**Kick-off: driverless floor sweeper**

Operators of warehouses, factories and covered car parks can't find staff for daily sweeping. They want a battery-powered sweeper that works alone among people and trucks. We plan 2,000 a year, at a middle price: cost matters, but not above reliability.

What it has to do:

- Clear a path at least 650 mm wide, right up to a wall, of dust, grit and whole drinks cans (66 mm across). Fine dust must stay in the machine.
- Hold 20 kg of debris and at least 20 litres. One person empties it without tools and without lifting the full load high. The filter also changes without tools.
- Travel at 1.2 m/s and sweep for 4 hours on a charge.
- Recharge within 3 hours at the customers' docks. These offer two sprung contacts on a narrow arm, 311 and 341 mm above the floor, with at most 29.2 V and 25 A.
- Take ramps of 8 degrees, full or empty, in either direction.

Limits:

- At most 1,100 mm long, 850 mm wide and 750 mm high over everything that sticks out, so that it passes doors and runs under benches.
- At most 115 kg empty, for the delivery van's tail lift.

Safety:

- At full speed on level dry concrete (friction 0.6) it must see a loading-dock edge and stop before any wheel reaches it.
- A touch on the nose must stop it. It may slow down near things that it has seen.
- One push on a red button must cut every drive.
- With a flat battery, one person must be able to push it away.

We build small industrial vehicles. At this volume there is no money for press tools for the frame, and final assembly is by hand with ordinary tools.

The designer's answer:

**What the numbers ask for**

Full, the machine weighs about 130 kg. On 8 degrees that pulls with 130 × 9.81 × sin 8° = 177 N. On two 150 mm wheels it makes 6.7 N m each, or 7.4 with rolling resistance. I estimate a mean draw of 340 W, so 4 hours take 1,360 Wh. The dock's 29.2 V suits eight lithium iron phosphate cells. A 25.6 V, 60 Ah pack holds 1,536 Wh, and nine tenths of that is 1,382.

**Getting dirt into a useful volume**

A single wide roller can't sweep to a wall, because its bearing, pulley and belt guard need some 90 mm outside the bristles. So I use a 360 mm roller and two cone brushes ahead of it that feed it from the sides. The brushes are 360 mm across and 378 mm apart, which gives a path of 738 mm. They reach 44 mm beyond the wheel covers.

The simple hopper has a low mouth behind the roller. With its edge at 100 mm, a tub of about 385 × 346 mm inside holds about 7.5 litres below it. I throw the dirt over the roller instead, up a steel shroud to a mouth 250 to 341 mm above the floor. The same tub then holds 27 litres. At 750 rpm the bristle tips run at 5.9 m/s, enough for a free rise of about 1.8 m. A blower draws air from the hopper through a pleated filter in its roof.

Cans need a tall inlet, while dust control needs a closed one. The front lip hangs 8 mm over the floor on a sliding bar, and a servo lifts it to 69 mm when the cameras see a can. The lip and bar weigh about 0.9 kg: 9 N on a 55 mm arm is 0.5 N m, against 1 rated. The shroud's edge stands 29 mm off the bristles, which must yield for the rest of the can.

**Brushes that ride over things**

Both lifts use a bought self-locking actuator of 500 N and 50 mm stroke. Pinned directly to the brushes, it could press on a foot with all of that. Instead each load rests in the foot of a slotted steel stirrup. The actuator sets the depth and lifts, but the load can float upward. Only the side brushes' weight, about 60 N, bears on an obstacle under them.

Parallel links 90 mm long give the side brushes 56 mm of height. The actuator needs about 60 × 56/50 = 67 N for that. At a friction of 0.5, half the weight on each 180 mm radius takes 2.7 N m; the gearmotors give 3.

The roller hangs on two 4.76 mm plate arms, joined by a torque shaft with dowels. It follows 19 mm of wear and lifts 18 mm. Its 250 W motor drives through a 15:40 toothed belt and gives 3 N m. I expect 110 W in use, or 1.4 N m. The 3 N m pull the belt with 94 N, which is little for 6202 bearings. The whole swinging set weighs about 8 kg, far below what the actuator lifts.

**Wheels beside the hopper**

The hopper needs the width between the side plates, which is 436 mm. Two inboard gearmotors of 108 mm would take half of it. So the motors sit in the wheels: 8 N m rated, 18 peak, on fixed hollow axles that carry the leads. The tyre's middle lies between a 6004 and a 6002 bearing. A spring-applied brake of 10 N m holds each wheel on a ramp. A knob at the tail frees both by cable, and a switch on each release keeps the wheel motors off meanwhile.

Two low swivel casters stand outside the roller's chamber, so they run beside the line of litter. They swing under the side brushes only while these are raised. The battery has to go in front of the hopper, which makes the empty machine nose-heavy.

**Stopping short of an edge**

Braking unloads the drive tyres, so the empty machine is the worst case. Without ballast I estimate its centre of mass 77 mm behind the casters' treads and 280 mm high, with the treads 228 mm ahead of the axle. At a friction of 0.6 its tyres would then hold it, nose downhill, only to 6.7 degrees. So a bar of flat steel, 60 × 30 × 290 mm, is welded to each side plate behind the wheel, and the plates have no opening there. Together that adds 9.2 kg and brings the centre of mass to 106 mm behind the treads and 274 mm high. It allows 0.6 × 9.81 × 106 / (228 + 0.6 × 274) = 1.59 m/s². From 1.2 m/s the machine stops in 453 mm, plus 60 for delay: 513.

A line sensor behind the chin looks down at 12 degrees from 122 mm and meets the floor 867 mm ahead of the treads. That is enough down to a friction of 0.26. At 20 degrees it would see only 628, enough down to 0.42.

The fascia and chin form the bumper. They slide back 12 mm on springs; six switches open after 2, and posts land on the steel mast at the end. Near anything that it sees, the robot creeps at 0.1 m/s. On the level it then needs 3.1 mm to brake and 4 for delay, within the 10 left.

**Emptying**

A bin that lifts out of the top means raising 23 kg over a deck 611 mm high. Mine is a drawer. It runs down two rails that fall 6 degrees, and after 267 mm its four wheels meet the floor. The tub's floor then clears by 10 mm, and the lower edge of its cover by about 5. The slope also brings the rim up to its foam seal only at the end of the way in. A spring latch holds it.

**Making 2,000 a year**

The frame is mild steel sheet of 3.04 and 4.76 mm, laser-cut, bent, welded and powder coated, with no press tools. Skin parts are injection moulded in PC-ABS, since the volume carries moulds and they bring bosses and lugs with them. The body is two 4 mm halves drawn sideways; the left one carries the whole brow over the fascia, so no seam shows there. The hopper is moulded polypropylene. Turned aluminium and steel serve for bearing seats and shafts. Motors, brakes, drivers, sensors, casters and battery are bought.

Cables run over the hopper's roof and beside the battery, outside the dirty chamber, with slack at the moving arms. Leads to the lid hang in a loop at its hinge. The stop button cuts the supply of the lifts, flap and shaker, and drops the contactor for the rest: all ten drives.

The frame is welded first, then takes wheels, roller, the side brushes' carriage and electrics. The nose is built on a bench and screwed on. The shells follow, then battery, harness, hood and deck, and last the hopper and the side brushes. Ball bearings, wheel stators, clinch nuts and brush hubs are pressed into place on the bench; the rest takes keys, spanners, screwdrivers and a hammer. The filter comes out through the hopper's bay behind two thumb screws, and each side brush is held by a wing screw. The roller's halves pass through a hatch in the bulkhead, and the belt comes out through the left door.

**Against the memo**

- Path: 738 mm across the bristles, and past the body's side. The brushes lean forward and inward, so their weight must bend the lowest bristles before the outer ones reach the floor; to be tested.
- Cans and dust: to be tested.
- Hopper: 27 litres as drawn, but the inner bins called for below may leave barely 20, to be checked; 20 kg on rails and wheels, to be tested.
- Emptying: without tools, met by the spring latch. The full hopper comes out at floor level, but tipping it into a bin still means lifting 23 kg, so that part is missed unless it is shovelled out first. Two loose inner bins must halve each lift. How they lift out past the carry bar has to be worked out; how evenly they fill and the litres they cost have to be tested.
- Filter without tools: met, with two thumb screws.
- Speed: met on the level; the motors are rated for 917 degrees/s, which is 1.2 m/s on 150 mm wheels.
- Run time: 4.1 hours by estimate, but not shown. That allows 60 W for computer, sensors, brakes and lamps, whose ratings add up to 80; then it is 3.8, and less as the pack ages. The draw must fall or the pack grow, within the mass left; to be tested. With fan and roller at their full 150 and 250 W it is 2.5.
- Charging: the bars sit at 311 and 341 mm. 60 Ah at 25 A take 2.4 hours plus the taper; to be tested.
- Size: met, within 1,100 × 850 × 750 mm. Just under 1,000 mm long over brushes and handle, 738 wide, 678 high at the lamp.
- Mass: about 109 kg before the harness, inner bins, scanner, pressure-sensitive edge, second drop sensor and the side brushes' catch. These may add 6 kg at most; to be weighed.
- Ramps: missed until a second drop sensor guards their crests, as said below. On the slope itself torque, brakes and grip suffice by calculation: with its nose downhill the empty machine's tyres hold to 9.2 degrees at a friction of 0.6. On 8 degrees that leaves 0.21 m/s², more than the 0.16 that rolling resistance takes when it backs up. A scanner of 1 kg in the nose would alone cut it to 0.15, so the balance has to be worked out again with all the parts still to come. It is little for braking, so nose downhill the controller keeps it to 0.3 m/s, from which it stops in 230 mm. Below a friction of about 0.47 it would slide, so it takes damp ramps nose uphill. With all parts and full, at 135 kg, each motor gives 7.7 N m of its rated 8, so its heating on long ramps has to be tested. At a ramp's foot the hopper's rear wheels clear the floor by under 2 mm, which tyre wear uses up; their place must change.
- Edge: met by calculation, with 354 mm to spare on the level; below a friction of about 0.26 that is gone. Near docks the controller slows it, to a speed still to be found by braking on damp and dusty floors.
- Touch: missed. By calculation the bumper stops it in time at creeping speed only, on the level, and only at the fascia and chin; the fixed brow and corners round them feel nothing. Nose downhill on 8 degrees it needs 24 mm to brake, so there the posts land first. The fascia's four springs of 14 N ask for some 60 N before its switches open, which is a push rather than a touch. A blow at full speed lands on the posts. Softer springs, set by test so that the dock's contacts still don't push the fascia in, and a pressure-sensitive edge on brow and corners must let a touch stop it. How that edge is seated on their curves has to be worked out. A safety-rated scanner must slow it before it meets a person, which adds cost and needs room in the nose that has yet to be found.
- Stop button: met, since it cuts all ten drives. Pushing with a flat battery: rolling resistance is about 21 N on the level, full; the brushes' drag is to be tested. If the side brushes stopped lowered, they hinder the casters in backing, so a catch that holds them up by hand has to be worked out.
- Price: not costed; this must be done before release.

Some weak spots stay open. The flat sensor beam reads a ramp's crest as a drop, so mapped crests are crossed at creeping speed. A second drop sensor behind the chin, looking straight down, must catch a real edge there. Its place has to be worked out, since the chin, pushed in, leaves only 20 mm in front of the mast. It sees only the gap between the side brushes, so crests must be crossed squarely and clear of a ramp's open sides. The shells' moulds shut at only 0.55 degrees inside the seams and need hardened wear plates there. The fascia's recesses and the plenum's roof have sharp inside corners, which must be rounded before the moulds are cut. The side plates and hopper bay are too large for our tumbler. Hands pass their cut edges at each filter change, so these are rounded by hand before coating. Each arm is reamed together with its torque shaft, so the pair must stay together.

The inner bins, the softer bumper springs, the pressure-sensitive edge, the safety-rated scanner, the second drop sensor, the side brushes' catch and the new place of the hopper's rear wheels are not in the model that follows. We can't release it until all of them are.

design.py (build123d, millimetres) builds the pieces and their assembly, and ends with product, the parts list, where each made piece names the folder of its shop programs. Its other words: bodies: what moves as one, the first standing still; joins: how the copies of a body hold; joints: a tree, each at 0 in the pose drawn; after: joints that move first; holds_by: the pair that keeps a setting, or hand, or load; stops: copies that meet at the end of a range; loops: pins that close a linkage; couples: gears, screws, belts and cables; followers: pushed along until they touch; rolls: how it runs on the floor; springs: their two ends; cables: drawn only; order: each copy with the way it comes from, and how far; show: about six seconds of the product at work; comes_out: pulls right out; along: threaded on before the wire is fixed; in_place: wound, tied or threaded where it sits; carries: the load of its use; yearly: how many are made in a year; spec: the ratings, loads, sizes and flows of such a product; drives: what moves each axis; tools: tool points with their payload; tolerances: datums, sizes and fits that matter, by piece. Part 1 of 5:

FILE: design.py
"""Autonomous floor sweeper. z up, x to the robot's left, the nose toward -y, y = 0 at the drive axle."""
import functools
import math

from build123d import *


# ---------------------------------------------------------------- skin
WALL, SHELL_WALL, GAP = 3, 4, 2
SILL_Z, SKIRT_Z = 122, 29                    # lower edge of the nose, and of the flanks
HULL = {                                     # height: half plan from the nose's middle to the tail's
    10: ((0, -590), (110, -582), (205, -545), (254, -485), (276, -416), (293, -320), (296, -200), (295, -50), (290, 100), (269, 196), (212, 268), (110, 301), (0, 308)),
    122: ((0, -590), (110, -582), (200, -548), (247, -485), (272, -416), (291, -320), (294, -200), (293, -50), (289, 110), (272, 212), (215, 286), (110, 316), (0, 322)),
    260: ((0, -590), (100, -582), (177, -552), (217, -495), (253, -416), (283, -320), (289, -200), (287, -50), (284, 120), (267, 226), (212, 301), (110, 332), (0, 338)),
    372: ((0, -590), (90, -582), (159, -555), (195, -503), (229, -416), (261, -320), (277, -200), (282, -50), (280, 125), (261, 236), (208, 314), (110, 346), (0, 352)),
    450: ((0, -584), (82, -576), (148, -551), (183, -503), (212, -416), (240, -320), (262, -200), (273, -50), (270, 120), (248, 224), (195, 292), (102, 324), (0, 331)),
    500: ((0, -543), (74, -538), (138, -525), (179, -492), (203, -416), (230, -320), (253, -200), (264, -50), (260, 115), (237, 217), (185, 282), (96, 311), (0, 318)),
    590: ((0, -490), (68, -486), (124, -476), (161, -449), (181, -395), (207, -312), (233, -200), (241, -50), (235, 110), (214, 205), (167, 265), (88, 292), (0, 299))}
CAP = {                                      # the same for the hood and the top surround
    484: ((0, -551), (76, -545), (145, -532), (186, -499), (208, -416), (236, -320), (261, -200), (270, -50), (266, 115), (242, 219), (189, 286), (98, 315), (0, 322)),
    616: ((0, -522), (68, -517), (126, -505), (157, -478), (172, -404), (197, -311), (226, -200), (232, -50), (227, 108), (209, 203), (163, 261), (85, 287), (0, 294))}
SEAM = ((-620, 494), (-520, 494, 150), (-215, 570, 300), (60, 545, 900), (400, 494))      # y, z, radius: under hood and surround
ROOF = ((-620, 490), (-210, 600, 60), (-50, 600, 900), (180, 578, 400), (400, 528))     # their upper face
HOOD_Y = -224                                # seam between hood and surround
BAND = ((238, -497, 60, 36), (234, -497, 150, 36), (208, -507, 260, 36), (187, -517, 360, 36), (172, -525, 425, 40),      # x, y, z of the rim round the fascia, and its bevel
        (154, -534, 457, 50), (116, -548, 471, 64), (55, -562, 475, 68), (0, -566, 476, 68))
BAND_RUN = (0, 90, 200, 305, 372, 412, 452, 510, 565, 620, 678, 718, 758, 825, 930, 1040, 1130)     # length along that rim
FLANK = Plane((300, -150, 50), (-0.012, 1, 0), (1, 0.012, 0.04))                          # raised panel of each flank
FLANK_FACE = ((-184, -70, 5), (-130, 260, 72), (322, 316, 8), (228, -70, 5))
FLANK_FOOT = ((-202, -70, 5), (-140, 290, 92), (360, 400, 30), (262, -70, 5))
SCOOP = Plane((258, -10, 493), (-0.055, 1, 0), (1, 0.055, 0.15))                          # floor of the recess for each side camera
SCOOP_FACE = ((-260, 17, 20), (154, -6.5, 26), (225, -99, 26), (-260, -166, 20))
SCOOP_LEAN, SCOOP_R = 45, 10                 # of its walls, and the blend at their foot
ARCH_R, ARCH_X = 79, 307
ARCH = ((-ARCH_R, -100), (ARCH_R, -100), (ARCH_R, ARCH_R, ARCH_R), (-ARCH_R, ARCH_R, ARCH_R))
DOOR = ((-324, 60), (-274, 298, 62), (-135, 312, 18), (-135, 0), (-324, 0))
HOPPER_SEAM = ((92, 0), (163, 363, 45), (420, 380), (420, 0))
WHEEL_Z = 75


def rounded(points, grow=0.0, at=Plane.XY):
    """A face through corners (u, v) or (u, v, radius), moved outward by grow."""
    corners = [Vector(p[0], p[1]) for p in points]
    turn = math.copysign(1, sum(a.cross(b).Z for a, b in zip(corners, corners[1:] + corners[:1])))
    spots = []
    for k, p in enumerate(corners):
        a, b = (p - corners[k - 1]).normalized(), (corners[(k + 1) % len(corners)] - p).normalized()
        bend = math.atan2(a.cross(b).Z, a.dot(b))
        p = p + Vector(a.Y + b.Y, -a.X - b.X) * (turn * grow / (1 + a.dot(b)))
        if len(points[k]) < 3 or not points[k][2]:
            spots.append((p,))
            continue
        r = max(points[k][2] + grow * turn * math.copysign(1, bend), 0.5)
        t = r * math.tan(abs(bend) / 2)
        spots.append((p - a * t, p + (b - a).normalized() * (r / math.cos(bend / 2) - r), p + b * t))
    edges = []
    for here, then in zip(spots, spots[1:] + spots[:1]):
        if len(here) == 3:
            edges.append(Edge.make_three_point_arc(*here))
        if (then[0] - here[-1]).length > 1e-6:
            edges.append(Edge.make_line(here[-1], then[0]))
    return at * Face(Wire(edges))


def oblong(w, h, r=0, u=0, v=0):
    """Corners of a rectangle about (u, v)."""
    return tuple((u + a * w / 2, v + b * h / 2, r) for a, b in ((-1, -1), (1, -1), (1, 1), (-1, 1)))


def both_sides(half):
    """Corners of an outline that is symmetric about u = 0, from those at u >= 0."""
    return (*half, *((-p[0], *p[1:]) for p in reversed(half) if p[0]))


def prism(points, at, low, high, grow=0.0, draft=0.0):
    """The outline from low to high over the plane; it is grown by grow on the plane, and narrows upward by draft degrees."""
    slope = math.tan(math.radians(draft))
    if not draft:
        return Solid.extrude(rounded(points, grow, at.offset(low)), at.z_dir * (high - low))
    return Solid.make_loft([rounded(points, grow - slope * h, at.offset(h)).outer_wire() for h in (low, high)], ruled=True)


def rod(d, at, low, high, top=None):
    """A cylinder, or a cone from d to top, on the plane's normal."""
    if top is None:
        return Solid.make_cylinder(d / 2, high - low, at.offset(low))
    return Solid.make_cone(d / 2, top / 2, high - low, at.offset(low))


def along_x(y, z, x=0, way=1):
    return Plane((x, y, z), (0, 1, 0), (way, 0, 0))


def along_y(x, z, y=0, way=-1):
    return Plane((x, y, z), (1, 0, 0), (0, way, 0))


def along_z(x, y, z=0, way=1):
    return Plane((x, y, z), (1, 0, 0), (0, 0, way))


def blend(table, z):
    """The row at height z, on curves that pass through the table's rows and never overshoot them."""
    zs, rows = list(table), [[c for p in row for c in p] for row in table.values()]
    rates = [[(v - u) / (z1 - z0) for u, v in zip(a, b)] for a, b, z0, z1 in zip(rows, rows[1:], zs, zs[1:])]
    slopes = [rates[0], *([2 * p * q / (p + q) if p * q > 0 else 0 for p, q in zip(a, b)] for a, b in zip(rates, rates[1:])), rates[-1]]
    k = min(max(sum(z >= v for v in zs) - 1, 0), len(zs) - 2)
    h = zs[k + 1] - zs[k]
    t = (z - zs[k]) / h
    row = [(1 + 2 * t) * (1 - t) ** 2 * a + t * (1 - t) ** 2 * h * p + t * t * (3 - 2 * t) * b + t * t * (t - 1) * h * q for a, b, p, q in zip(rows[k], rows[k + 1], slopes[k], slopes[k + 1])]
    return [Vector(x, y, z) for x, y in zip(row[::2], row[1::2])]


def lofted(table, count, inset):
    """A smooth body through the table's plans, inset inside its face. Each plan starts at the tail."""
    zs = list(table)
    ring = lambda z: (half := blend(table, z))[::-1] + [Vector(-p.X, p.Y, p.Z) for p in half[1:-1]]
    mean = ring((zs[0] + zs[-1]) / 2)
    run = [0]
    for a, b in zip(mean, mean[1:] + mean[:1]):
        run.append(run[-1] + (b - a).length)
    closed = lambda points: Edge.make_spline([*points, points[0]], [Vector(1, 0, 0)] * 2, parameters=run, scale=False)
    plans = []
    for k in range(count):
        z = zs[0] + (zs[-1] - zs[0]) * k / (count - 1)
        points = ring(z)
        plan = closed(points)
        if inset:
            inward = [plan.tangent_at(p).cross(Vector(0, 0, 1)) for p in points]
            lean = [(b - a).dot(n) / 10 for a, b, n in zip(ring(z - 5), ring(z + 5), inward)]
            plan = closed([p + n * inset * math.hypot(1, s) for p, n, s in zip(points, inward, lean)])
        plans.append(Wire([plan]))
    return Solid.make_loft(plans)


def band(inset, bevel=None):
    """The funnel that bevels the hull round the fascia."""
    ends = []
    for y in (-600, -460) if bevel else (-572, -470):
        half = []
        for k, (x, y0, z, angle) in enumerate(BAND):
            angle = bevel or angle
            a, b = BAND[max(k - 1, 0)], BAND[k + 1] if k + 1 < len(BAND) else (-BAND[k - 1][0], *BAND[k - 1][1:])
            out = Vector(b[2] - a[2], 0, a[0] - b[0]).normalized() if k else Vector(1, 0, 0)
            half.append(Vector(x, y, z) + out * ((y - y0) * math.tan(math.radians(angle)) - inset / math.cos(math.radians(angle))))
        points = half + [Vector(-p.X, p.Y, p.Z) for p in half[-2::-1]]
        ends.append((points, Edge.make_spline(points, parameters=BAND_RUN)))
    return Solid.make_loft([Wire([edge, Edge.make_line(points[-1], points[0])]) for points, edge in ends], ruled=True)


@functools.cache
def hull(inset=0.0):
    return lofted(HULL, 17, inset)


def scoop(inset=0.0):
    """The recess that leads to the left camera; it runs out in the hull toward the nose."""
    with BuildPart() as recess:
        extrude(rounded(SCOOP_FACE, inset * math.tan(math.radians(45 - SCOOP_LEAN / 2)), SCOOP.offset(-inset)), 40, dir=SCOOP.z_dir, taper=-SCOOP_LEAN)
        fillet(recess.faces().sort_by(Axis(SCOOP.origin, SCOOP.z_dir))[0].edges(), SCOOP_R + inset)
    return recess.part


@functools.cache
def flank(inset=0.0):
    """The hull with the left flank's panel, wheel arch and camera recess, and the bevel of the nose."""
    with BuildPart() as body:
        add(hull(inset))
        add(Solid.make_box(760, 165, 520, Plane((-380, -640, 70))).cut(band(inset)), mode=Mode.SUBTRACT, clean=False)
        add(Solid.make_loft([rounded(FLANK_FOOT, -inset * 0.4, FLANK.offset(-32 - inset)).outer_wire(), rounded(FLANK_FACE, -inset * 0.4, FLANK.offset(-inset)).outer_wire()], ruled=True), clean=False)
        add(prism(ARCH, along_x(0, WHEEL_Z, ARCH_X - inset), -21, 0, 6 - inset * 0.3, 56), clean=False)
        add(scoop(inset), mode=Mode.SUBTRACT, clean=False)
    return body.part


def put(*shapes):
    add(list(shapes), clean=False)


def cut(*shapes):
    add(list(shapes), mode=Mode.SUBTRACT, clean=False)


def keep(shape):
    add(shape, mode=Mode.INTERSECT, clean=False)


def drill(seats, d, deep, back=0.5):
    """A hole under each screw's seat."""
    cut(*(rod(d, seat, -deep, back) for seat in seats))


PITCH = {3: 0.5, 4: 0.7, 5: 0.8, 6: 1, 8: 1.25, 10: 1.5}


def tap(seats, d, deep):
    """A blind thread under each seat; its core hole runs two pitches further."""
    drill(seats, d, deep, 0)
    drill(seats, round(d - PITCH[d] + 0.01, 1), deep + 2 * PITCH[d], 0)


def mirrored(seats):
    """The seats, and their images on the robot's right."""
    flip = lambda v: (-v.X, v.Y, v.Z)
    return [*seats, *(Plane(flip(p.origin), flip(p.x_dir), flip(p.z_dir)) for p in seats)]


def circled(at, d, count, start=0):
    """Seats on a bolt circle."""
    return [Plane(at.from_local_coords(Vector(d / 2, 0).rotate(Axis.Z, start + 360 * k / count)), at.x_dir, at.z_dir) for k in range(count)]


def spaced(at, *spots):
    return [Plane(at.from_local_coords(Vector(*spot)), at.x_dir, at.z_dir) for spot in spots]


def flipped(at):
    return Plane(at.origin, at.x_dir, -at.z_dir)


def pilot_hole(seat, long, pilot):
    return rod(pilot + 0.13 - long * 0.018, seat, -long - 1, 1, pilot + 0.17)


def boss(seat, long, pilot=3.3):
    """A cored boss for a thread-forming screw; it starts at the seat and widens toward its root."""
    return rod(pilot + 4.8 + long * 0.02, seat, -long, 0, pilot + 4.8).cut(pilot_hole(seat, long, pilot))


def well(seat, d, high, wall=0.0):
    """The cup in which a screw sits below a face; with wall, its outside."""
    return rod(d + 2 * wall, seat, -wall, high, d + 2 * wall + (high + wall) * 0.036)


def strip(line, t):
    """The section of bent sheet: line is one face, the metal lies to its left, and the bends have an inner radius of t."""
    points = [Vector(*p) for p in line]
    ways = [(b - a).normalized() for a, b in zip(points, points[1:])]
    near, far = [], []
    for p, a, b in zip(points, ways[:1] + ways, ways + ways[-1:]):
        q = p + Vector(-a.Y - b.Y, a.X + b.X) * (t / (1 + a.dot(b)))
        radii = (0, 0) if a is b else (2 * t, t) if a.cross(b).Z > 0 else (t, 2 * t)
        near.append((p.X, p.Y, radii[0]))
        far.append((q.X, q.Y, radii[1]))
    return (*near, *far[::-1])


def wrapped(*circles):
    """Corners of the outline that runs round circles (u, v, radius), taken anticlockwise; a negative radius is a hollow."""
    normals = []
    for (u0, v0, r0), (u1, v1, r1) in zip(circles, circles[1:] + circles[:1]):
        normals.append(math.atan2(v1 - v0, u1 - u0) - math.acos((r0 - r1) / math.hypot(u1 - u0, v1 - v0)))
    corners = []
    for (u, v, r), a, b in zip(circles, normals[-1:] + normals, normals):
        step = ((b - a) % math.tau - math.tau * (r < 0)) / 2
        corners += [(u + r / math.cos(step / 2) * math.cos(a + step * k), v + r / math.cos(step / 2) * math.sin(a + step * k), abs(r)) for k in (0.5, 1.5)]
    return tuple(corners)


def turned(profile):
    """A solid of revolution about z, from corners (diameter, z) or (diameter, z, radius)."""
    with BuildPart() as part:
        revolve(rounded([(d / 2, *rest) for d, *rest in profile], 0, Plane.XZ), Axis.Z)
    return part.part


def ring(bore, d, low, high):
    return turned(((bore, low), (d, low), (d, high), (bore, high)))


def block(w, h, low, high, r=0, u=0, v=0, at=Plane.XY):
    return prism(oblong(w, h, r, u, v), at, low, high)


def stadium(w, h, u=0, v=0):
    return oblong(w, h, min(w, h) / 2, u, v)


def under(profile, inset=0.0, floor=300):
    """All that lies below a line (y, z), across the robot."""
    return prism(((profile[0][0], floor), (profile[-1][0], floor), *profile[::-1]), along_x(0, 0), -340, 340, -inset)


def drafted_cut(points, grow=0.0):
    """A trim line (y, z) across the left half, with the draft of a pull along x."""
    return prism(points, along_x(0, 0, 160), -160, 180, grow, -0.55)


# Frame sizes that the skin is fastened to
THIN, SHEET, PLATE = 1.52, 3.04, 4.76
FRAME_X = 218                                # inner face of the side plates
OUT_X = FRAME_X + PLATE
MAST_Y, MAST_X = -523, 144                   # front face and half width of the sensor mast
WEB_X = 45                                   # inner face of the nose webs, and of the mast's ribs over them
STAY_X = 268
BRIDGE_Z, TAIL_Z, STEP_Z = 555, 543, 492     # upper faces of the bridge and of the tail plate's lugs; underside of the hood plate's nose
HOOD_PLATE_Z = BRIDGE_Z + SHEET
SHELL_SEATS = [along_x(y, z, x, -1) for x, y, z in ((OUT_X, -322, 398), (OUT_X, -150, 505), (OUT_X, 246, 420), (STAY_X, -40, 225), (STAY_X, 95, 225), (MAST_X, -490, 410))]
SHELL_PEGS = [along_x(y, z, FRAME_X - 2, -1) for y, z in ((-275, 440), (232, 400))]      # each half hangs on these until it is screwed
PEG_DROP = 25                                # they come down slots
DOOR_SCREWS = {1: ((-292, 137), (-153, 49)), -1: ((-292, 137), (-152, 156))}
DOOR_FOOT = {1: ((-330, SILL_Z - 2), (-253, SILL_Z - 2, 16), (-224, SKIRT_Z, 3), (-120, SKIRT_Z)), -1: ((-330, SILL_Z), (-255, SILL_Z + 5), (-182, 143, 20), (-120, 140))}
BROW_X, BROW_Y, SHELL_GAP = 156, -500, 1.6    # the left half carries the brow over the fascia, and meets the right one at its far corner
VENT_X, VENT_Z = 138, (413, 500)             # opening for the tail plate
DOOR_RETURN = 12
DOOR_REST = (-190, 288)                       # a third lug backs the top of each door
LUG = WALL + 2.5                             # depth of the door's lugs below the flank's face


def flank_x(y, z, depth=0.0):
    n, o = FLANK.z_dir, FLANK.origin
    return o.X - (depth + n.Y * (y - o.Y) + n.Z * (z - o.Z)) / n.X


def door_seats(side):
    return [along_x(y, z, flank_x(y, z, 2.6)) for y, z in DOOR_SCREWS[side]]


def funnel(inset, angle=12):
    """The fascia's outline, drawn along y."""
    return band(inset, angle)


@functools.cache
def door_way():
    """The door's opening, down to its lugs."""
    return prism(DOOR, along_x(0, 0, 290), -20, 30, 0, -1) & prism(oblong(900, 900), FLANK, -LUG, 40)


def outer_trims():
    """The cuts whose faces look outward: the seams to the hood and to the hopper."""
    return [drafted_cut((*SEAM, (400, 700), (-620, 700)), GAP / 2), drafted_cut(HOPPER_SEAM, GAP / 2)]


def brow(low, high):
    """What lies over the fascia, from one x to another."""
    return Solid.make_box(high - low, 120, 200, Plane((low, BROW_Y - 120, 400)))


@functools.cache
def shell_wall():
    """The left half's wall, with the whole brow."""
    sill = ((-640, SILL_Z), (-290, SILL_Z), (-290, SKIRT_Z), (420, SKIRT_Z), (420, -20), (-640, -20))
    with BuildPart() as shell:
        add(flank())
        cut(flank(SHELL_WALL))
        keep(Solid.make_box(340, 1000, 620, Plane((SHELL_GAP / 2, -620, 0))) + brow(-BROW_X, BROW_X))
        cut(*outer_trims(), drafted_cut(sill))
        cut(mirror(outer_trims()[0], Plane.YZ, mode=Mode.PRIVATE))
        cut(funnel(0))
        cut(prism(ARCH, along_x(0, WHEEL_Z, ARCH_X), -40, 10, 0, -1))
        cut(prism(((-20, VENT_Z[0] - 1.5), (VENT_X, VENT_Z[0], 14), (VENT_X, VENT_Z[1], 14), (-20, VENT_Z[1] + 1.5)), along_y(0, 0, 260), -120, 0))
        for spot, d in (*((hole, 5.4) for hole in FOOT_HOLES), (FOOT_LEAD, 12)):      # drawn with the mould
            middle = SIDE_CAMERA.from_local_coords((*spot, -SHELL_WALL / 2))
            drill([along_x(middle.Y, middle.Z, middle.X)], d, 6, 6)
    return shell.part


def shell(side):
    """A half of the body as seen on the left, with the door lugs of that side."""
    inside = flank(SHELL_WALL / 2)
    with BuildPart() as half:
        add(shell_wall())
        if side < 0:
            cut(brow(-BROW_X - 1, BROW_X + SHELL_GAP))
        put(*(boss(seat, 50, 3.8) & inside for seat in SHELL_SEATS + SHELL_PEGS))
        cut(*(pilot_hole(seat, 50, 3.8) & inside for seat in SHELL_SEATS + SHELL_PEGS))      # on into the wall, against sink
        for (y, z), reach in zip(DOOR_SCREWS[side], (-32, 28)):
            at = along_x(y, z, flank_x(y, z))
            put(prism(stadium(abs(reach) + 3, 2.6, reach / 2), at, -19, 0, 0, -1).fuse(rod(8.4, at, -19, 0, 9)) & inside)
        put(prism(stadium(2.6, 34, 0, 14), along_x(*DOOR_REST, flank_x(*DOOR_REST)), -14, 0, 0, -1) & inside)
        cut(door_way())
        drill(door_seats(side), 3.3, 22)
    return half.part


def make_left_shell():
    return shell(1)


def make_right_shell():
    return mirror(shell(-1), Plane.YZ)


def door_outline(side):
    return prism(DOOR, along_x(0, 0, 290), -30, 30, -GAP, 1) & prism((*DOOR_FOOT[side], (-120, 340), (-330, 340)), along_x(0, 0, 290), -40, 40, 0, 3)


def door(side):
    foot, outline = DOOR_FOOT[side], door_outline(side)
    with BuildPart() as panel:
        add(outline & prism(oblong(900, 900), FLANK, -WALL, 0))
        if side > 0:                         # a return stiffens the free edge
            edge = prism((*foot, (-120, 0), (-330, 0)), along_x(0, 0, 290), -30, 40, 2.4, -1)
            put(outline & edge & prism(oblong(70, 200, 0, -100, 20), FLANK, -DOOR_RETURN, -1))
        put(prism(stadium(10, 2), along_x(*DOOR_REST, flank_x(*DOOR_REST)), -8, 0, 0, -1) & prism(oblong(900, 900), FLANK, -LUG, -1))
        for seat in door_seats(side):
            put(rod(11.6, seat, -4, 1, 12) & prism(oblong(900, 900), FLANK, -LUG, -1))
            cut(well(seat, 8.8, 5))
        drill(door_seats(side), 4.6, 8)
    return panel.part


def make_left_door():
    return door(1)


def make_right_door():
    return mirror(door(-1), Plane.YZ)


# Side camera pocket: a blister on the floor of its recess. Its face looks forward and down, and its back sinks into the rim.
POCKET = ((-2, -2.5, 5), (149, -11, 22), (215, -95.5, 22), (98, -111, 5))
POCKET_WALL, POCKET_T, POCKET_SLANT, POCKET_RISE = 2.2, 2, 51, 50      # its wall and its rim; the angles of its face, on the floor and over it
POCKET_AT = Plane(SCOOP.from_local_coords((27, 0)), SCOOP.x_dir.rotate(Axis((0, 0, 0), SCOOP.z_dir), -POCKET_SLANT), SCOOP.z_dir)      # x runs down the foot of the face
POCKET_FACE = Plane(POCKET_AT.origin, POCKET_AT.x_dir, POCKET_AT.z_dir.rotate(Axis((0, 0, 0), POCKET_AT.x_dir), POCKET_RISE))
BLISTER = ((-2, -14), (131, -14), (141, 40, 16), (42, 40, 34))
BLISTER_WAY = (SCOOP.x_dir + SCOOP.y_dir * 0.07 - SCOOP.z_dir * 0.46).normalized()
CREST_R, BLEND_R = 4, 7
SIDE_EYE, SIDE_WINDOW = (97, 21), (60, 18)
# Two screws from inside the shell draw the pocket down on the camera's foot
SIDE_CAMERA = Plane(POCKET_AT.from_local_coords((SIDE_EYE[0], 0)), POCKET_AT.y_dir, SCOOP.z_dir)
FOOT_T, FOOT_HOLES, FOOT_LEAD = 1.5, ((38, -19), (38, 19)), (36, 0)
POCKET_SEATS = [flipped(seat) for seat in spaced(SIDE_CAMERA.offset(-SHELL_WALL), *FOOT_HOLES)]


@functools.cache
def blister(inset=0.0):
    at = Plane(POCKET_FACE.origin - BLISTER_WAY * inset / BLISTER_WAY.dot(POCKET_FACE.z_dir), POCKET_FACE.x_dir, POCKET_FACE.z_dir)
    with BuildPart() as body:
        extrude(rounded(BLISTER, -inset * 1.1, at), 120, dir=BLISTER_WAY)
        fillet(body.faces().sort_by(Axis(at.origin, at.z_dir))[-1].edges().sort_by(Axis(at.origin, at.y_dir))[1:], CREST_R - inset)
    return body.part


def side_eye(inset=0.0):
    """The middle of the pocket's window."""
    return spaced(POCKET_FACE, (*SIDE_EYE, -inset))[0]


def make_left_pocket():
    with BuildPart() as pocket:
        add(block(400, 300, -90, POCKET_T, 0, 100, -50, SCOOP))
        put(blister())
        fillet(pocket.faces().filter_by(SCOOP).sort_by(Axis(SCOOP.origin, SCOOP.z_dir))[-1].inner_wires()[0].edges(), BLEND_R)
        keep(prism(POCKET, SCOOP, 0, 40, 0, 3))
        cut(blister(POCKET_WALL))
        put(*(boss(seat.offset(-SHELL_WALL - FOOT_T), 30) & blister(POCKET_WALL / 2) for seat in POCKET_SEATS))
        cut(Solid.extrude(rounded(stadium(48, 11), 0, side_eye()).moved(Location(-SCOOP.z_dir * 5)), SCOOP.z_dir * 10))
    return pocket.part


def make_right_pocket():
    return mirror(make_left_pocket(), Plane.YZ)


# ---------------------------------------------------------------- nose
CHIN_Z, KNEE_Z = 156, 220
FACE = ((KNEE_Z, -590, 525), (355, -582, 560), (490, -572, 680))        # height, y of the middle, radius in plan
JAW = ((CHIN_Z - 20, -576, 410), FACE[0])
CHIN = ((SILL_Z - 10, -588, 420), (144, -588, 420), (CHIN_Z + 4, -578, 420))
NOSE_BACK = (-555, 400)                      # the arc that trims fascia and chin behind
SLOT_Z, SLOT_Y, WINDOW_Z, WINDOW_Y = 449, -561, 387, -569
EYE_X, EYE_Z, EYE_Y, EYE_HOLE = 102, 392, -560, 27      # the holes leave the bumper room to tilt round the lenses
BAR_Z, BAR_Y, BAR_PITCH = (341, 311), -577, 40
BAR_SEATS = [along_y(x, z, BAR_Y + WALL, 1) for z in BAR_Z for x in (BAR_PITCH / 2, -BAR_PITCH / 2)]
SLEEVE, LUG_T = (7, 11, 2), 1                # shank, flange and its height: brass carries the clamp and the current through the wall
# Fascia and chin are the bumper: they slide back on sprung bosses. Six plunger switches open after 2 mm, and 10 mm later six posts land on the mast, in front of its ribs.
# Within 0.3 m of anything that it sees the robot creeps at 0.1 m/s, from which it stops on the level before the posts land
BUMP, BOSS_HOLE = 12, 9.2                    # their travel, and the holes that guide them
SPRING_D, SPRING_WIRE, SPRING_COILS, SPRING_L, SPRING_FREE = 13.5, 1, 6, 24, 40      # 14 N each at rest
SWITCH_X, SWITCH_NECK, SWITCH_TRAVEL, SWITCH_L = 75, 7, 14, 30      # the neck stands out of the mast, the plunger out of the neck; the case lies behind
FASCIA_PRESS, CHIN_PRESS = ((428, 426), (292, 250)), ((138, 138),)  # heights of a pair of switches, and of the posts beside them
BUMPER_SWITCHES = [along_y(x, z, MAST_Y) for x in (SWITCH_X, -SWITCH_X) for z, _ in FASCIA_PRESS + CHIN_PRESS]
FASCIA_SEATS = [along_y(x, z, MAST_Y + SHEET, 1) for x in (-120, 120) for z in (285, 432)]
CHIN_SEATS = [along_y(x, 138, MAST_Y + SHEET, 1) for x in (-105, 105)]


def bumper_bosses(seats, heights):
    """The bosses that slide through the mast, each with four fins for its spring, the pillars that press the switches, and the posts that end the travel."""
    fins = lambda seat: (prism(oblong(*size), seat.offset(-SHEET - SPRING_L), -36, 0, 0, 0.6).cut(rod(7, seat, -60, 0)) for size in ((15, 1.6), (1.6, 15)))
    return [*(boss(seat, 54, 3.8).fuse(*fins(seat)) for seat in seats),
            *(boss(along_y(SWITCH_X * s, z, MAST_Y - SWITCH_NECK - SWITCH_TRAVEL, 1), 44, 3.8) for s in (1, -1) for z, _ in heights),
            *(boss(along_y((WEB_X + PLATE / 2) * s, z, MAST_Y - BUMP, 1), 54, 11) for s in (1, -1) for _, z in heights)]


def bowed(rows, inset, ruled=True):
    """A body whose front is bowed in plan."""
    plans = []
    for z, y, r in rows:
        back = y + r - math.sqrt((r - inset) ** 2 - 270 ** 2)
        arc = Edge.make_three_point_arc((-270, back, z), (0, y + inset, z), (270, back, z))
        plans.append(Wire([arc, *Wire.make_polygon([(270, back, z), (270, -400, z), (-270, -400, z), (-270, back, z)], close=False).edges()]))
    return Solid.make_loft(plans, ruled)


def nose_back():
    return Solid.make_cylinder(NOSE_BACK[1], 600, Plane((0, sum(NOSE_BACK), 0)))


def dish(mouth, floor, y, depth, inset):
    """A recess in the fascia, from its floor at y out to its mouth."""
    ends = [rounded(points, inset * 0.8, along_y(0, 0, at + inset)).outer_wire() for points, at in ((floor, y), (mouth, y - depth))]
    return Solid.make_loft(ends, ruled=True)


@functools.cache
def fascia_body(inset=0.0):
    with BuildPart() as body:
        add(bowed(FACE, inset, False))
        put(bowed(JAW, inset))
        keep(funnel(1.2 + inset))
        cut(dish(oblong(176, 54, 7, 0, 435), oblong(100, 21, 6, 0, SLOT_Z), SLOT_Y, 19, inset))
        cut(dish(oblong(158, 57, 9, 0, WINDOW_Z), oblong(144, 45, 5, 0, WINDOW_Z), WINDOW_Y, 16, inset))
        for x in (-EYE_X, EYE_X):
            cut(Solid.make_loft([Wire.make_circle(r + inset * 0.7, along_y(x, z, y + inset)) for r, z, y in ((EYE_HOLE / 2 + 1, EYE_Z, EYE_Y), (30, EYE_Z - 11, EYE_Y - 20))], ruled=True))
        low = dish(((-172, 156, 3), (172, 156, 3), (198, 208, 3), (-198, 208, 3)), oblong(232, 32, 3, 0, 182), -544, 50, inset)
        cut(low.cut(Solid.make_cylinder(400 - inset, 200, Plane((0, -164, 100)))))
        cut(*(prism(stadium(72, 17, 0, z), along_y(0, 0, BAR_Y + inset), 0, 14, inset, -3) for z in BAR_Z))
    return body.part


def make_fascia():
    with BuildPart() as fascia:
        add(fascia_body())
        cut(fascia_body(WALL))
        cut(nose_back(), prism(oblong(600, 100, 0, 0, CHIN_Z - 49.5), along_y(0, 0, -560), -120, 60, 0, -0.6))
        put(*(each & fascia_body(WALL / 2) for each in bumper_bosses(FASCIA_SEATS, FASCIA_PRESS)))
        cut(prism(stadium(84, 14, 0, SLOT_Z), along_y(0, 0, SLOT_Y), -6, 1), prism(oblong(128, 33, 4, 0, WINDOW_Z), along_y(0, 0, WINDOW_Y), -6, 1))
        drill([along_y(x, EYE_Z, EYE_Y) for x in (-EYE_X, EYE_X)], EYE_HOLE, 6)
        drill(BAR_SEATS, SLEEVE[0] + 0.2, 4)
    return fascia.part


@functools.cache
def chin_body(inset=0.0):
    return bowed(CHIN, inset) & funnel(1.2 + inset) & prism(oblong(600, CHIN_Z - SILL_Z - 1, 0, 0, (CHIN_Z + SILL_Z - 1) / 2), along_y(0, 0, -560), -100, 40, -inset, 0.6)


def chin_trim():
    """What lies behind the chin, and the room for the brush cups."""
    return [nose_back(), prism(oblong(600, 100), along_y(0, CHIN_Z, -502), -60, 0), *(rod(2 * (CUP_D / 2 + 3), along_z(x, -459), SILL_Z - 5, SILL_Z + 5) for x in (-184, 184))]


def make_chin():
    with BuildPart() as chin:
        add(chin_body())
        cut(chin_body(WALL))
        cut(*chin_trim())
        put(*(each & chin_body(WALL / 2) for each in bumper_bosses(CHIN_SEATS, CHIN_PRESS)))
    return chin.part


def make_bumper_spring():
    return ring(SPRING_D - 2 * SPRING_WIRE, SPRING_D, 0, SPRING_L)


def make_bumper_switch():
    """z = 0 is the mast's face."""
    return turned(((8.1, SWITCH_NECK), (12, SWITCH_NECK), (12, -SHEET), (16, -SHEET), (16, -SHEET - SWITCH_L), (0, -SHEET - SWITCH_L), (0, -SWITCH_TRAVEL - 6), (8.1, -SWITCH_TRAVEL - 6)))


def make_bumper_plunger():
    return turned(((0, -6), (8, -6), (8, SWITCH_NECK + SWITCH_TRAVEL, 0.5), (0, SWITCH_NECK + SWITCH_TRAVEL)))


# ---------------------------------------------------------------- hood, top surround, deck and lid
HOOD = Plane((0, HOOD_Y, ROOF[0][1] + (HOOD_Y - ROOF[0][0]) * (ROOF[1][1] - ROOF[0][1]) / (ROOF[1][0] - ROOF[0][0])), (1, 0, 0), (0, ROOF[0][1] - ROOF[1][1], ROOF[1][0] - ROOF[0][0]))
PANEL = Plane(HOOD.from_local_coords((0, -95, 0)), (1, 0, 0), HOOD.z_dir.rotate(Axis.X, 1.6))      # the hood's sunk middle
PANEL_FACE = both_sides(((0, -197, 900), (126, -190, 26), (160, 30)))
STRIP_L, STRIP_W, SHOULDER_R = 202, 14, 5
STRIPS = [Plane(HOOD.from_local_coords((170 * s, -160, 0)), HOOD.y_dir + HOOD.x_dir * 0.16 * s, HOOD.z_dir) for s in (1, -1)]
NOTCH = both_sides(((0, -302, 500), (78, -297, 20), (100, -200, 16)))      # the moat round the lidar's pedestal
HOOD_SEATS = mirrored([along_z(100, -465, STEP_Z + SHEET, -1), along_z(124, -272, HOOD_PLATE_Z, -1)])
SURROUND_SEATS = mirrored([along_z(202, -130, BRIDGE_Z + 2.5), along_z(35, 266, TAIL_Z + 2.5)])
DECK_Z, LID_IN, LID_H = 611, 27, 8
DECK = both_sides(((0, -176, 600), (148, -166, 60), (174, 90, 640), (155, 260, 125), (0, 284, 380)))
DECK_SEATS = mirrored([along_z(106, -124, BRIDGE_Z + 2.5), along_z(72, 216, TAIL_Z + 2.5)])
HINGE_Y, HINGE_Z, HINGE_W = 255, 606, 70
HINGE_SEATS = mirrored([along_z(22, 268, DECK_Z - 4)])
LEAF_X, LEAF_Y = 22, (236, 208)
LEAF_SEATS = mirrored([along_z(LEAF_X, y, DECK_Z - 13, -1) for y in LEAF_Y])
LID_TAB, FINGER_DIP, DIP_H = oblong(50, 11, 3, 0, -148.5), oblong(58, 26, 5, 0, -158), 14      # by which the lid is lifted
RIB_T, RIB_H = 2, 25                         # the lid's ribs
LID_RIBS = ((12, 135), (68, 138), (124, 137))      # across: place and half length
LAMP, BEACON, FITTING_Z, LAMP_LUG = (188, -184), (-184, -190), ROOF[1][1], 22.1
LEAD_GROMMET = 6.4                           # its hole
LAMP_SEATS = spaced(along_z(*LAMP, FITTING_Z + SHEET), (0, -11), (0, 11))
SCREEN, KEYPAD, AERIAL = oblong(180, 112, 4, 0, -56), stadium(100, 56, 0, 68), oblong(80, 84, 24, 0, 182)
STOP, START = (-87, 185), (85, 185)


@functools.cache
def cap(inset=0.0):
    """Hood and top surround as one body."""
    return lofted(CAP, 2, inset) & under(ROOF, inset)


def shoulder(part):
    """The edges between the cap's side and its roof."""
    crest = [e for e in cap().faces().filter_by(GeomType.BSPLINE).edges() if e.bounding_box().min.Z > min(CAP) + 10]
    return [e for e in part.faces().filter_by(GeomType.BSPLINE).edges() if any(c.distance_to(e @ 0.5) < 0.05 for c in crest)]


@functools.cache
def hood_body(inset=0.0):
    return cap(inset).cut(prism(PANEL_FACE, PANEL.offset(-inset), 0, 9, inset * 0.3, -62))


def make_hood():
    with BuildPart() as hood:
        add(hood_body())
        cut(hood_body(WALL))
        cut(under(SEAM, -GAP / 2))
        keep(prism(oblong(600, 400, 0, 0, HOOD_Y - 200 - GAP / 2), along_z(0, 0, 590), -150, 50, 0, 0.6))
        put(*(boss(seat, 45) & prism(oblong(600, 600), face, -80, -WALL / 2) for seat, face in zip(HOOD_SEATS, (PANEL, HOOD) * 2)))
        cut(prism(NOTCH, along_z(0, 0, 590), -40, 30, 0, -1))
        cut(*(prism(stadium(STRIP_L, STRIP_W), at, -5, 2, 0.7, -16) for at in STRIPS))
        fillet(shoulder(hood.part), SHOULDER_R)
    return hood.part


def behind_hood():
    return prism(oblong(600, 600, 0, 0, HOOD_Y + 300 + GAP / 2), along_z(0, 0, 590), -150, 50, 0, 0.6)


def make_surround():
    with BuildPart() as top:
        add(cap())
        cut(cap(WALL))
        cut(under(SEAM, -GAP / 2))
        put(*(well(seat, 10, 60, 2.5) & under(ROOF, WALL / 2) for seat in SURROUND_SEATS), *(boss(flipped(seat).offset(14), 10.5) for seat in LAMP_SEATS))
        cut(*(well(seat, 10, 60) for seat in SURROUND_SEATS))
        drill(SURROUND_SEATS, 5.5, 4)
        drill(LAMP_SEATS, 3.3, 16)
        drill([along_z(*BEACON, FITTING_Z)], 12.4, 6)
        drill([along_z(*LAMP, FITTING_Z)], 10, 6)
        cut(prism(NOTCH, along_z(0, 0, 590), -40, 30, 0, -1), prism(DECK, along_z(0, 0, 590), -60, 30, -LID_IN + 5, -1), prism(FINGER_DIP, along_z(0, 0, 590), 0, 30, WALL + 0.5, -1))
        fillet(shoulder(top.part), SHOULDER_R)
        keep(behind_hood())
    return top.part


def finger_dip(inset=0.0):
    return prism(FINGER_DIP, along_z(0, 0, DECK_Z), -DIP_H - inset, 2, inset * 0.8, -3)


@functools.cache
def deck_body(inset=0.0):
    top = along_z(0, 0, DECK_Z)
    with BuildPart() as body:
        add(prism(DECK, top, -70, -inset, -inset * 1.03, 12))
        chamfer(body.faces().sort_by(Axis.Z)[-1].edges(), 2.5 - inset * 0.4)
        cut(prism(DECK, top, -LID_H - inset, 2, inset - LID_IN + 1, -3))
        cut(prism(oblong(HINGE_W + 2, 40, 3, 0, HINGE_Y), top, -13 - inset, 2, inset, -3))
        cut(finger_dip(inset))
    return body.part


def make_deck():
    with BuildPart() as deck:
        add(deck_body())
        cut(deck_body(WALL))
        cut(under(ROOF, -GAP).cut(prism(DECK, along_z(0, 0, DECK_Z), -80, 0, -LID_IN + 4.5), finger_dip(WALL + 0.1)))
        put(*(well(seat, 10, DECK_Z - LID_H - 1 - seat.origin.Z, 2.5) for seat in DECK_SEATS), *(boss(flipped(seat).offset(22), 11) for seat in HINGE_SEATS))
        cut(*(well(seat, 10, 70) & prism(oblong(900, 900), Plane.XY, 500, DECK_Z - LID_H + 0.5) for seat in DECK_SEATS))
        drill(DECK_SEATS, 5.5, 4)
        drill(HINGE_SEATS, 3.3, 26)
        ledge = prism(DECK, along_z(0, 0, DECK_Z), -20, 0, -LID_IN - 8)
        cut(ledge.cut(*(prism(stadium(22, 64, 0, math.copysign(21, seat.origin.Y)), along_z(*seat.origin), 0, 90) for seat in DECK_SEATS)), prism(oblong(HINGE_W - 6, 30, 3, 0, HINGE_Y - 22), along_z(0, 0, DECK_Z), -20, 0))
    return deck.part


@functools.cache
def lid_body(inset=0.0):
    return prism(DECK, along_z(0, 0, DECK_Z), -LID_H - bool(inset), -inset, -LID_IN - 1 - inset * 0.8, 2).cut(prism(oblong(200, 40, 0, 0, HINGE_Y + 12), along_z(0, 0, DECK_Z), -12, 2, inset * 0.8, -2))


def lid_rib(start, end, deep):
    """A rib under the lid, between two points in plan."""
    a, b = Vector(*start, DECK_Z - WALL), Vector(*end, DECK_Z - WALL)
    return prism(oblong((b - a).length, RIB_T), Plane((a + b) / 2, b - a, (0, 0, 1)), WALL - deep, 1, 0, -0.55)


def make_lid():
    top = along_z(0, 0, DECK_Z)
    with BuildPart() as lid:
        add(lid_body())
        put(prism(LID_TAB, top, -2.5, 0, 0, 1))
        cut(lid_body(WALL))
        for y, x in LID_RIBS:                # low where they lie over the deck's ledge
            put(lid_rib((-x - 9, y), (x + 9, y), LID_H - 0.5) & lid_body(1), lid_rib((-x + 4, y), (x - 4, y), RIB_H))
        for s in (1, -1):
            put(lid_rib((95 * s, -106), (95 * s, LID_RIBS[-1][0]), RIB_H - 1), lid_rib((LEAF_X * s, LID_RIBS[0][0]), (LEAF_X * s, LEAF_Y[1] - 14), RIB_H - 2))
            put(lid_rib((LEAF_X * s, LEAF_Y[1] - 15), (LEAF_X * s, LEAF_Y[0]), 10.5).cut(*(rod(5, seat, -12, 1) for seat in LEAF_SEATS)))
        put(*(boss(seat.offset(-2), 9, 2.3) for seat in LEAF_SEATS))
        for pane in (SCREEN, KEYPAD, AERIAL):
            cut(prism(pane, top, -1, 1, 0.2))
        cut(prism(SCREEN, top, -5, 0, -8))
        drill(spaced(top, STOP, START), 22.3, 5)       # IEC 60947-5-1 panel hole
    return lid.part


# ---------------------------------------------------------------- lidar, lamp and other fittings
LIDAR_TILT = 8
LIDAR = Plane((0, -260, 588), (1, 0, 0), Vector(0, 0, 1).rotate(Axis.X, LIDAR_TILT))      # middle of the lidar's foot
LIDAR_HOLES = ((-18, -24), (18, -24), (18, 24), (-18, 24))                                # Livox Mid-360 foot: M3 on 36 x 48
LIDAR_SOCKET, PLUG_REACH, PLUG_DROP = along_x(0, 11, 32.5), 21, 30                        # its M12 socket looks left, where the pedestal has room for an angled plug
PEDESTAL_H, PEDESTAL_R, PEDESTAL_DEEP = 34, 2, 38      # it leans with the lidar: its top above the lidar's foot, the blend round that, and its lower section below that foot
PEDESTAL_FOOT = both_sides(((0, -40, 400), (71, -34, 13), (101, 48, 6)))
PEDESTAL_TOP = both_sides(((0, -37, 400), (55, -33, 10), (66, 42, 5)))
PEDESTAL_WALL, LOUVRE, LOUVRE_Y, LOUVRE_PITCH = 2.5, (52, 2), 7, 8.5
PEDESTAL_SEATS = mirrored([along_z(105, -250, HOOD_PLATE_Z + 2.5)])
GUARD_H, GUARD_T, GUARD_TURN, GUARD_FOOT = 80, 3.2, 35, 51      # height and thickness of the guard's roof; each leg stands edge-on to the lidar
GUARD_ROOF = both_sides(((0, -36, 40), (16, -33, 6), (21, 16, 3)))
GUARD_LEG = ((GUARD_H - 1, 20.5, 10, 3.2), (PEDESTAL_H, 45, 14, 4.4))                     # height, distance from the axis, width, thickness
GUARD_SEATS = mirrored([flipped(circled(LIDAR.offset(PEDESTAL_H - 2.5), 2 * GUARD_FOOT, 1, GUARD_TURN)[0])])
LIDAR_SEATS = spaced(flipped(LIDAR.offset(-6)), *LIDAR_HOLES)
BLOCK_Y, BLOCK, BLOCK_TAP = -258.5, (50.8, 63.5), 11
BLOCK_SEATS = mirrored([along_z(12, BLOCK_Y, BRIDGE_Z, -1)])
BRUSH_R, BRUSH_H, BRUSH_TOP_R = 180, 66, 76
DOG_CIRCLE = 36                              # drive pegs of the brush hubs
BRUSHES = [Plane(Location((189 * s, -439, 41), (5, -3 * s, 0))) for s in (1, -1)]      # each leans forward and toward the middle


@functools.cache
def pedestal_body(inset=0.0):
    ends = (rounded(PEDESTAL_FOOT, -inset * 1.05, LIDAR.offset(-PEDESTAL_DEEP - bool(inset))), rounded(PEDESTAL_TOP, -inset * 0.9, LIDAR.offset(PEDESTAL_H - inset)))
    return Solid.make_loft([end.outer_wire() for end in ends], ruled=True)


def louvres(side):
    """Four slots in a flank, parallel to the top."""
    return [prism(oblong(*LOUVRE), Plane(LIDAR.from_local_coords((70 * side, LOUVRE_Y, PEDESTAL_H - LOUVRE_PITCH * k)), LIDAR.y_dir, (side, 0, 0)), -16, 30, 0, -0.6) for k in (1, 2, 3, 4)]


def make_pedestal():
    """It is drawn from its mould along the lidar's axis."""
    sole = Plane.XY.offset(HOOD_PLATE_Z)
    with BuildPart() as pedestal:
        add(pedestal_body())
        fillet(pedestal.faces().sort_by(Axis.Z)[-1].edges(), PEDESTAL_R)
        put(Solid.extrude(rounded(oblong(226, 22, 8, 0, PEDESTAL_SEATS[0].origin.Y), 0, sole), LIDAR.z_dir * PEDESTAL_WALL / LIDAR.z_dir.Z))
        cut(pedestal_body(PEDESTAL_WALL), block(300, 900, -40, 0, at=sole))
        drill([Plane(seat.offset(-PEDESTAL_WALL / 2).origin, z_dir=LIDAR.z_dir) for seat in PEDESTAL_SEATS], 4.8, 3, 3)
        drill([LIDAR.offset(PEDESTAL_H)], 49, 4)
        drill(GUARD_SEATS, 3.3, 4)
        cut(*louvres(1), *louvres(-1))
    return pedestal.part


def make_lidar():
    with BuildPart() as lidar:
        add(prism(oblong(65, 65, 8), Plane.XY, 0, 24))
        put(rod(48, Plane.XY, 24, 36), rod(46, Plane.XY, 36, 38), Solid.make_sphere(22, Plane.XY.offset(38), 0, 90), rod(12, LIDAR_SOCKET, -1, 8))
        drill(spaced(flipped(Plane.XY), *LIDAR_HOLES), 3, 6)
    return lidar.part


def make_lidar_plug():
    """z = 0 is the foot of the lidar's socket."""
    with BuildPart() as plug:
        add(rod(15, Plane.XY, 1, PLUG_REACH + 6.5))
        put(rod(12, along_y(0, PLUG_REACH), 0, PLUG_DROP))
        cut(rod(12, Plane.XY, 0, 9))
    return plug.part

def make_side_brush():
    """Two staggered rows of bristles in a disc."""
    with BuildPart() as brush:
        for row in (0, 1):
            with BuildSketch(Plane.XZ) as section:
                Polygon((BRUSH_TOP_R - 6, BRUSH_H + 2 - row * 4), (BRUSH_R - row * 4, 1.6), (BRUSH_R - row * 4 - 0.8, 0.3), (BRUSH_TOP_R - 6, BRUSH_H + 0.3 - row * 4), align=None)
            cone = revolve(section.sketch, Axis.Z, mode=Mode.PRIVATE)
            slit = prism(((82, -0.2), (200, -1), (200, 1), (82, 0.2)), Plane.XY, -1, 70)
            put(cone.cut(*(slit.rotate(Axis.Z, 5 * k + 2.5 * row) for k in range(72))))
        put(rod(2 * BRUSH_TOP_R, Plane.XY, BRUSH_H - 9, BRUSH_H + 3))
        cut(rod(2 * BRUSH_TOP_R - 14, Plane.XY, 0, BRUSH_H - 3))
        drill([Plane.XY.offset(BRUSH_H + 3)], 6.5, 8)
        drill(circled(Plane.XY.offset(BRUSH_H + 3), DOG_CIRCLE, 2), 5.3, 8)
    return brush.part


def guard_leg(side):
    """The plane of a leg of the guard: x outward from the lidar's axis, y up it."""
    out = LIDAR.x_dir.rotate(Axis((0, 0, 0), LIDAR.z_dir), GUARD_TURN if side > 0 else 180 - GUARD_TURN)
    return Plane(LIDAR.origin, out, out.cross(LIDAR.z_dir))


def make_lidar_guard():
    with BuildPart() as guard:
        add(prism(GUARD_ROOF, LIDAR, GUARD_H - GUARD_T, GUARD_H))
        for side in (1, -1):
            at = guard_leg(side)
            put(Solid.make_loft([rounded(oblong(w, t), 0, Plane(at.from_local_coords((r, h, 0)), at.x_dir, LIDAR.z_dir)).outer_wire() for h, r, w, t in GUARD_LEG], ruled=True))
            put(rod(7, Plane(at.from_local_coords((GUARD_FOOT, PEDESTAL_H, 0)), at.x_dir, LIDAR.z_dir), 0, 8, 6.4))
        drill(GUARD_SEATS, 2.3, 12)
    return guard.part


def make_lidar_block():
    """A heat spreader that tilts the lidar forward."""
    with BuildPart() as riser:
        add(block(*BLOCK, HOOD_PLATE_Z, 620, 0, 0, BLOCK_Y))
        cut(block(200, 200, 0, 60, at=LIDAR))
        drill(LIDAR_SEATS, 3.4, 10)
        cut(*(rod(6.2, seat, 0, 40) for seat in LIDAR_SEATS))
        tap([seat.offset(-SHEET) for seat in BLOCK_SEATS], 5, BLOCK_TAP)
    return riser.part


STRIP_H, STRIP_FLANGE = 10, WALL + 1.6       # depth of a light strip's trough and of its flange below the hood's face


@functools.cache
def strip_body(inset=0.0):
    return prism(stadium(STRIP_L, STRIP_W), Plane.XY, -STRIP_H - bool(inset), 0.4 - inset, -0.4 - inset, 1.5)


def make_light_strip():
    with BuildPart() as lens:
        add(strip_body() & block(300, 30, -STRIP_FLANGE, 1))
        put(prism(stadium(STRIP_L + 12, STRIP_W + 12), Plane.XY, -STRIP_FLANGE, -WALL), prism(stadium(STRIP_L, STRIP_W), Plane.XY, -STRIP_H, -WALL, 0.2, -1.5))
        cut(strip_body(1.6))
    return lens.part


def pane(outline, t):
    with BuildPart() as window:
        extrude(rounded(outline), t, dir=(0, 0, 1))
    return window.part


WINDOW_T, SIDE_WINDOW_T, PANE_T = 2, 1.5, 1
FRONT_WINDOW, WINDOW_SEAMS, WINDOW_SEAM = (142, 43), (-35, 35), (0.6, 0.3)      # two seams part it into three fields; their width and depth


def make_slot_window():
    return pane(stadium(92, 18), WINDOW_T)


def make_front_window():
    wide, deep = WINDOW_SEAM
    with BuildPart() as window:
        add(pane(oblong(*FRONT_WINDOW, 4), WINDOW_T))
        cut(*(block(wide, FRONT_WINDOW[1] + 2, WINDOW_T - deep, WINDOW_T + 1, 0, x) for x in WINDOW_SEAMS))
    return window.part


def make_side_window():
    return pane(stadium(*SIDE_WINDOW), SIDE_WINDOW_T)


def make_keypad_pane():
    return pane(KEYPAD, PANE_T)


def make_aerial_pane():
    return pane(AERIAL, PANE_T)


BAR_L, BAR_W, BAR_T, BAR_EDGE, BAR_TAP = 68, 12, 10, 3, 6.7


def make_contact_bar():
    with BuildPart() as bar:
        with BuildSketch():
            SlotOverall(BAR_L, BAR_W)
        extrude(amount=BAR_T)
        fillet(bar.faces().sort_by(Axis.Z)[-1].edges(), BAR_EDGE)
        tap(spaced(flipped(Plane.XY), (-BAR_PITCH / 2, 0), (BAR_PITCH / 2, 0)), 4, BAR_TAP)
    return bar.part


LAMP_AT = Plane((LAMP[0], -228, 651), (1, 0, 0), (0, -1, 0))                              # middle of the lamp's mouth
LAMP_PIVOTS = [along_x(-180, 619, LAMP[0] + (LAMP_LUG + SHEET) * s, s) for s in (1, -1)]


def make_spot_lamp():
    with BuildPart() as lamp:
        add(prism(stadium(88, 54), Plane.XY, -22, 0, 0, -2))
        fillet(lamp.faces().sort_by(Axis.Z)[-1].edges(), 1.5)
        put(prism(stadium(86, 36), Plane.XY, -66, -20, 0, -1))
        for x in (-27, -13.5, 0, 13.5, 27):      # cooling fins
            put(prism(((-20, -24), (-20, 25.5), (-56, 26 - abs(x) / 7, 4), (-66, 14), (-66, -14), (-56, -24)), Plane((x, 0, 0), (0, 0, 1), (-1, 0, 0)), -1.6, 1.6))
        put(prism(((-34, -16), (-62, -16), (-56, -38, 5), (-40, -38, 5)), Plane((0, 0, 0), (0, 0, 1), (-1, 0, 0)), -LAMP_LUG, LAMP_LUG))
        cut(prism(stadium(74, 40), Plane.XY, -8, 1, 3, -20))
        drill([Plane((LAMP_LUG * s, -32, -48), (0, 0, 1), (s, 0, 0)) for s in (1, -1)], 4, 9)
    return lamp.part


def make_lamp_lens():
    with BuildPart() as lens:
        with BuildSketch(Plane.XZ):
            with BuildLine():
                Polyline((0, 7.5), (0, 0), (13, 0), (13, 1.5), (10.5, 1.5))
                RadiusArc((10.5, 1.5), (0, 7.5), -12.2)
            make_face()
        revolve(axis=Axis.Z)
    return lens.part


def make_lamp_bracket():
    """Built about the middle of its foot."""
    x = LAMP_LUG + SHEET
    with BuildPart() as bracket:
        add(prism(strip(((-x, 26), (-x, 0), (x, 0), (x, 26)), SHEET), along_y(0, 0), -18, 18))
        for way in (1, -1):
            cut(prism(((-19, 7), (-12, 7), (-3, 27), (-19, 27)) if way > 0 else ((12, 27), (15, 7), (19, 7), (19, 27)), along_x(0, 0), -30, 30))
        drill(spaced(Plane.XY.offset(SHEET), (0, -11), (0, 11)), 4.6, 4)
        drill([along_x(4, 19, x)], 4.5, 2 * x + 1)
        drill([Plane.XY.offset(SHEET)], LEAD_GROMMET, 4)
    return bracket.part


def make_beacon_base():
    with BuildPart() as base:
        add(turned(((0, -12), (12, -12), (12, 0), (18, 0), (18, 6), (60, 8), (60, 22), (0, 22))))
        with BuildSketch(Plane.XY.offset(9)):
            with PolarLocations(30.5, 16):
                RectangleRounded(7, 7, 1.5)
        extrude(amount=13)
        drill([Plane.XY], 6, 13, 8)
    return base.part


def make_beacon_cap():
    with BuildPart() as lens:
        add(turned(((64, 0), (68, 0), (67, 18), (50, 21), (0, 22), (0, 20), (50, 19), (63, 16.5))))
        fillet([e for e in lens.edges().filter_by(GeomType.CIRCLE) if abs(e.radius - 33.5) < 0.01], 3)
    return lens.part


def push_button(head, deep):
    """A 22 mm panel switch; the panel's face is z = 0."""
    return turned((*head, (22, 0), (22, -12), (20, -12), (20, -deep), (0, -deep)))


def make_stop_button():
    return push_button(((0, 11.5), (16, 11), (28, 9), (33, 6), (33, 3), (26, 3), (26, 2), (35, 2), (35, 0)), 45)


def make_start_button():
    return push_button(((0, 0.6), (19, 0.6), (19, 1.6), (24, 1.6), (26, 0)), 30)


def make_screen():
    with BuildPart() as screen:
        add(prism(SCREEN, Plane.XY, -1, 0))
        put(prism(SCREEN, Plane.XY, -14, -1, -8.5))
    return screen.part
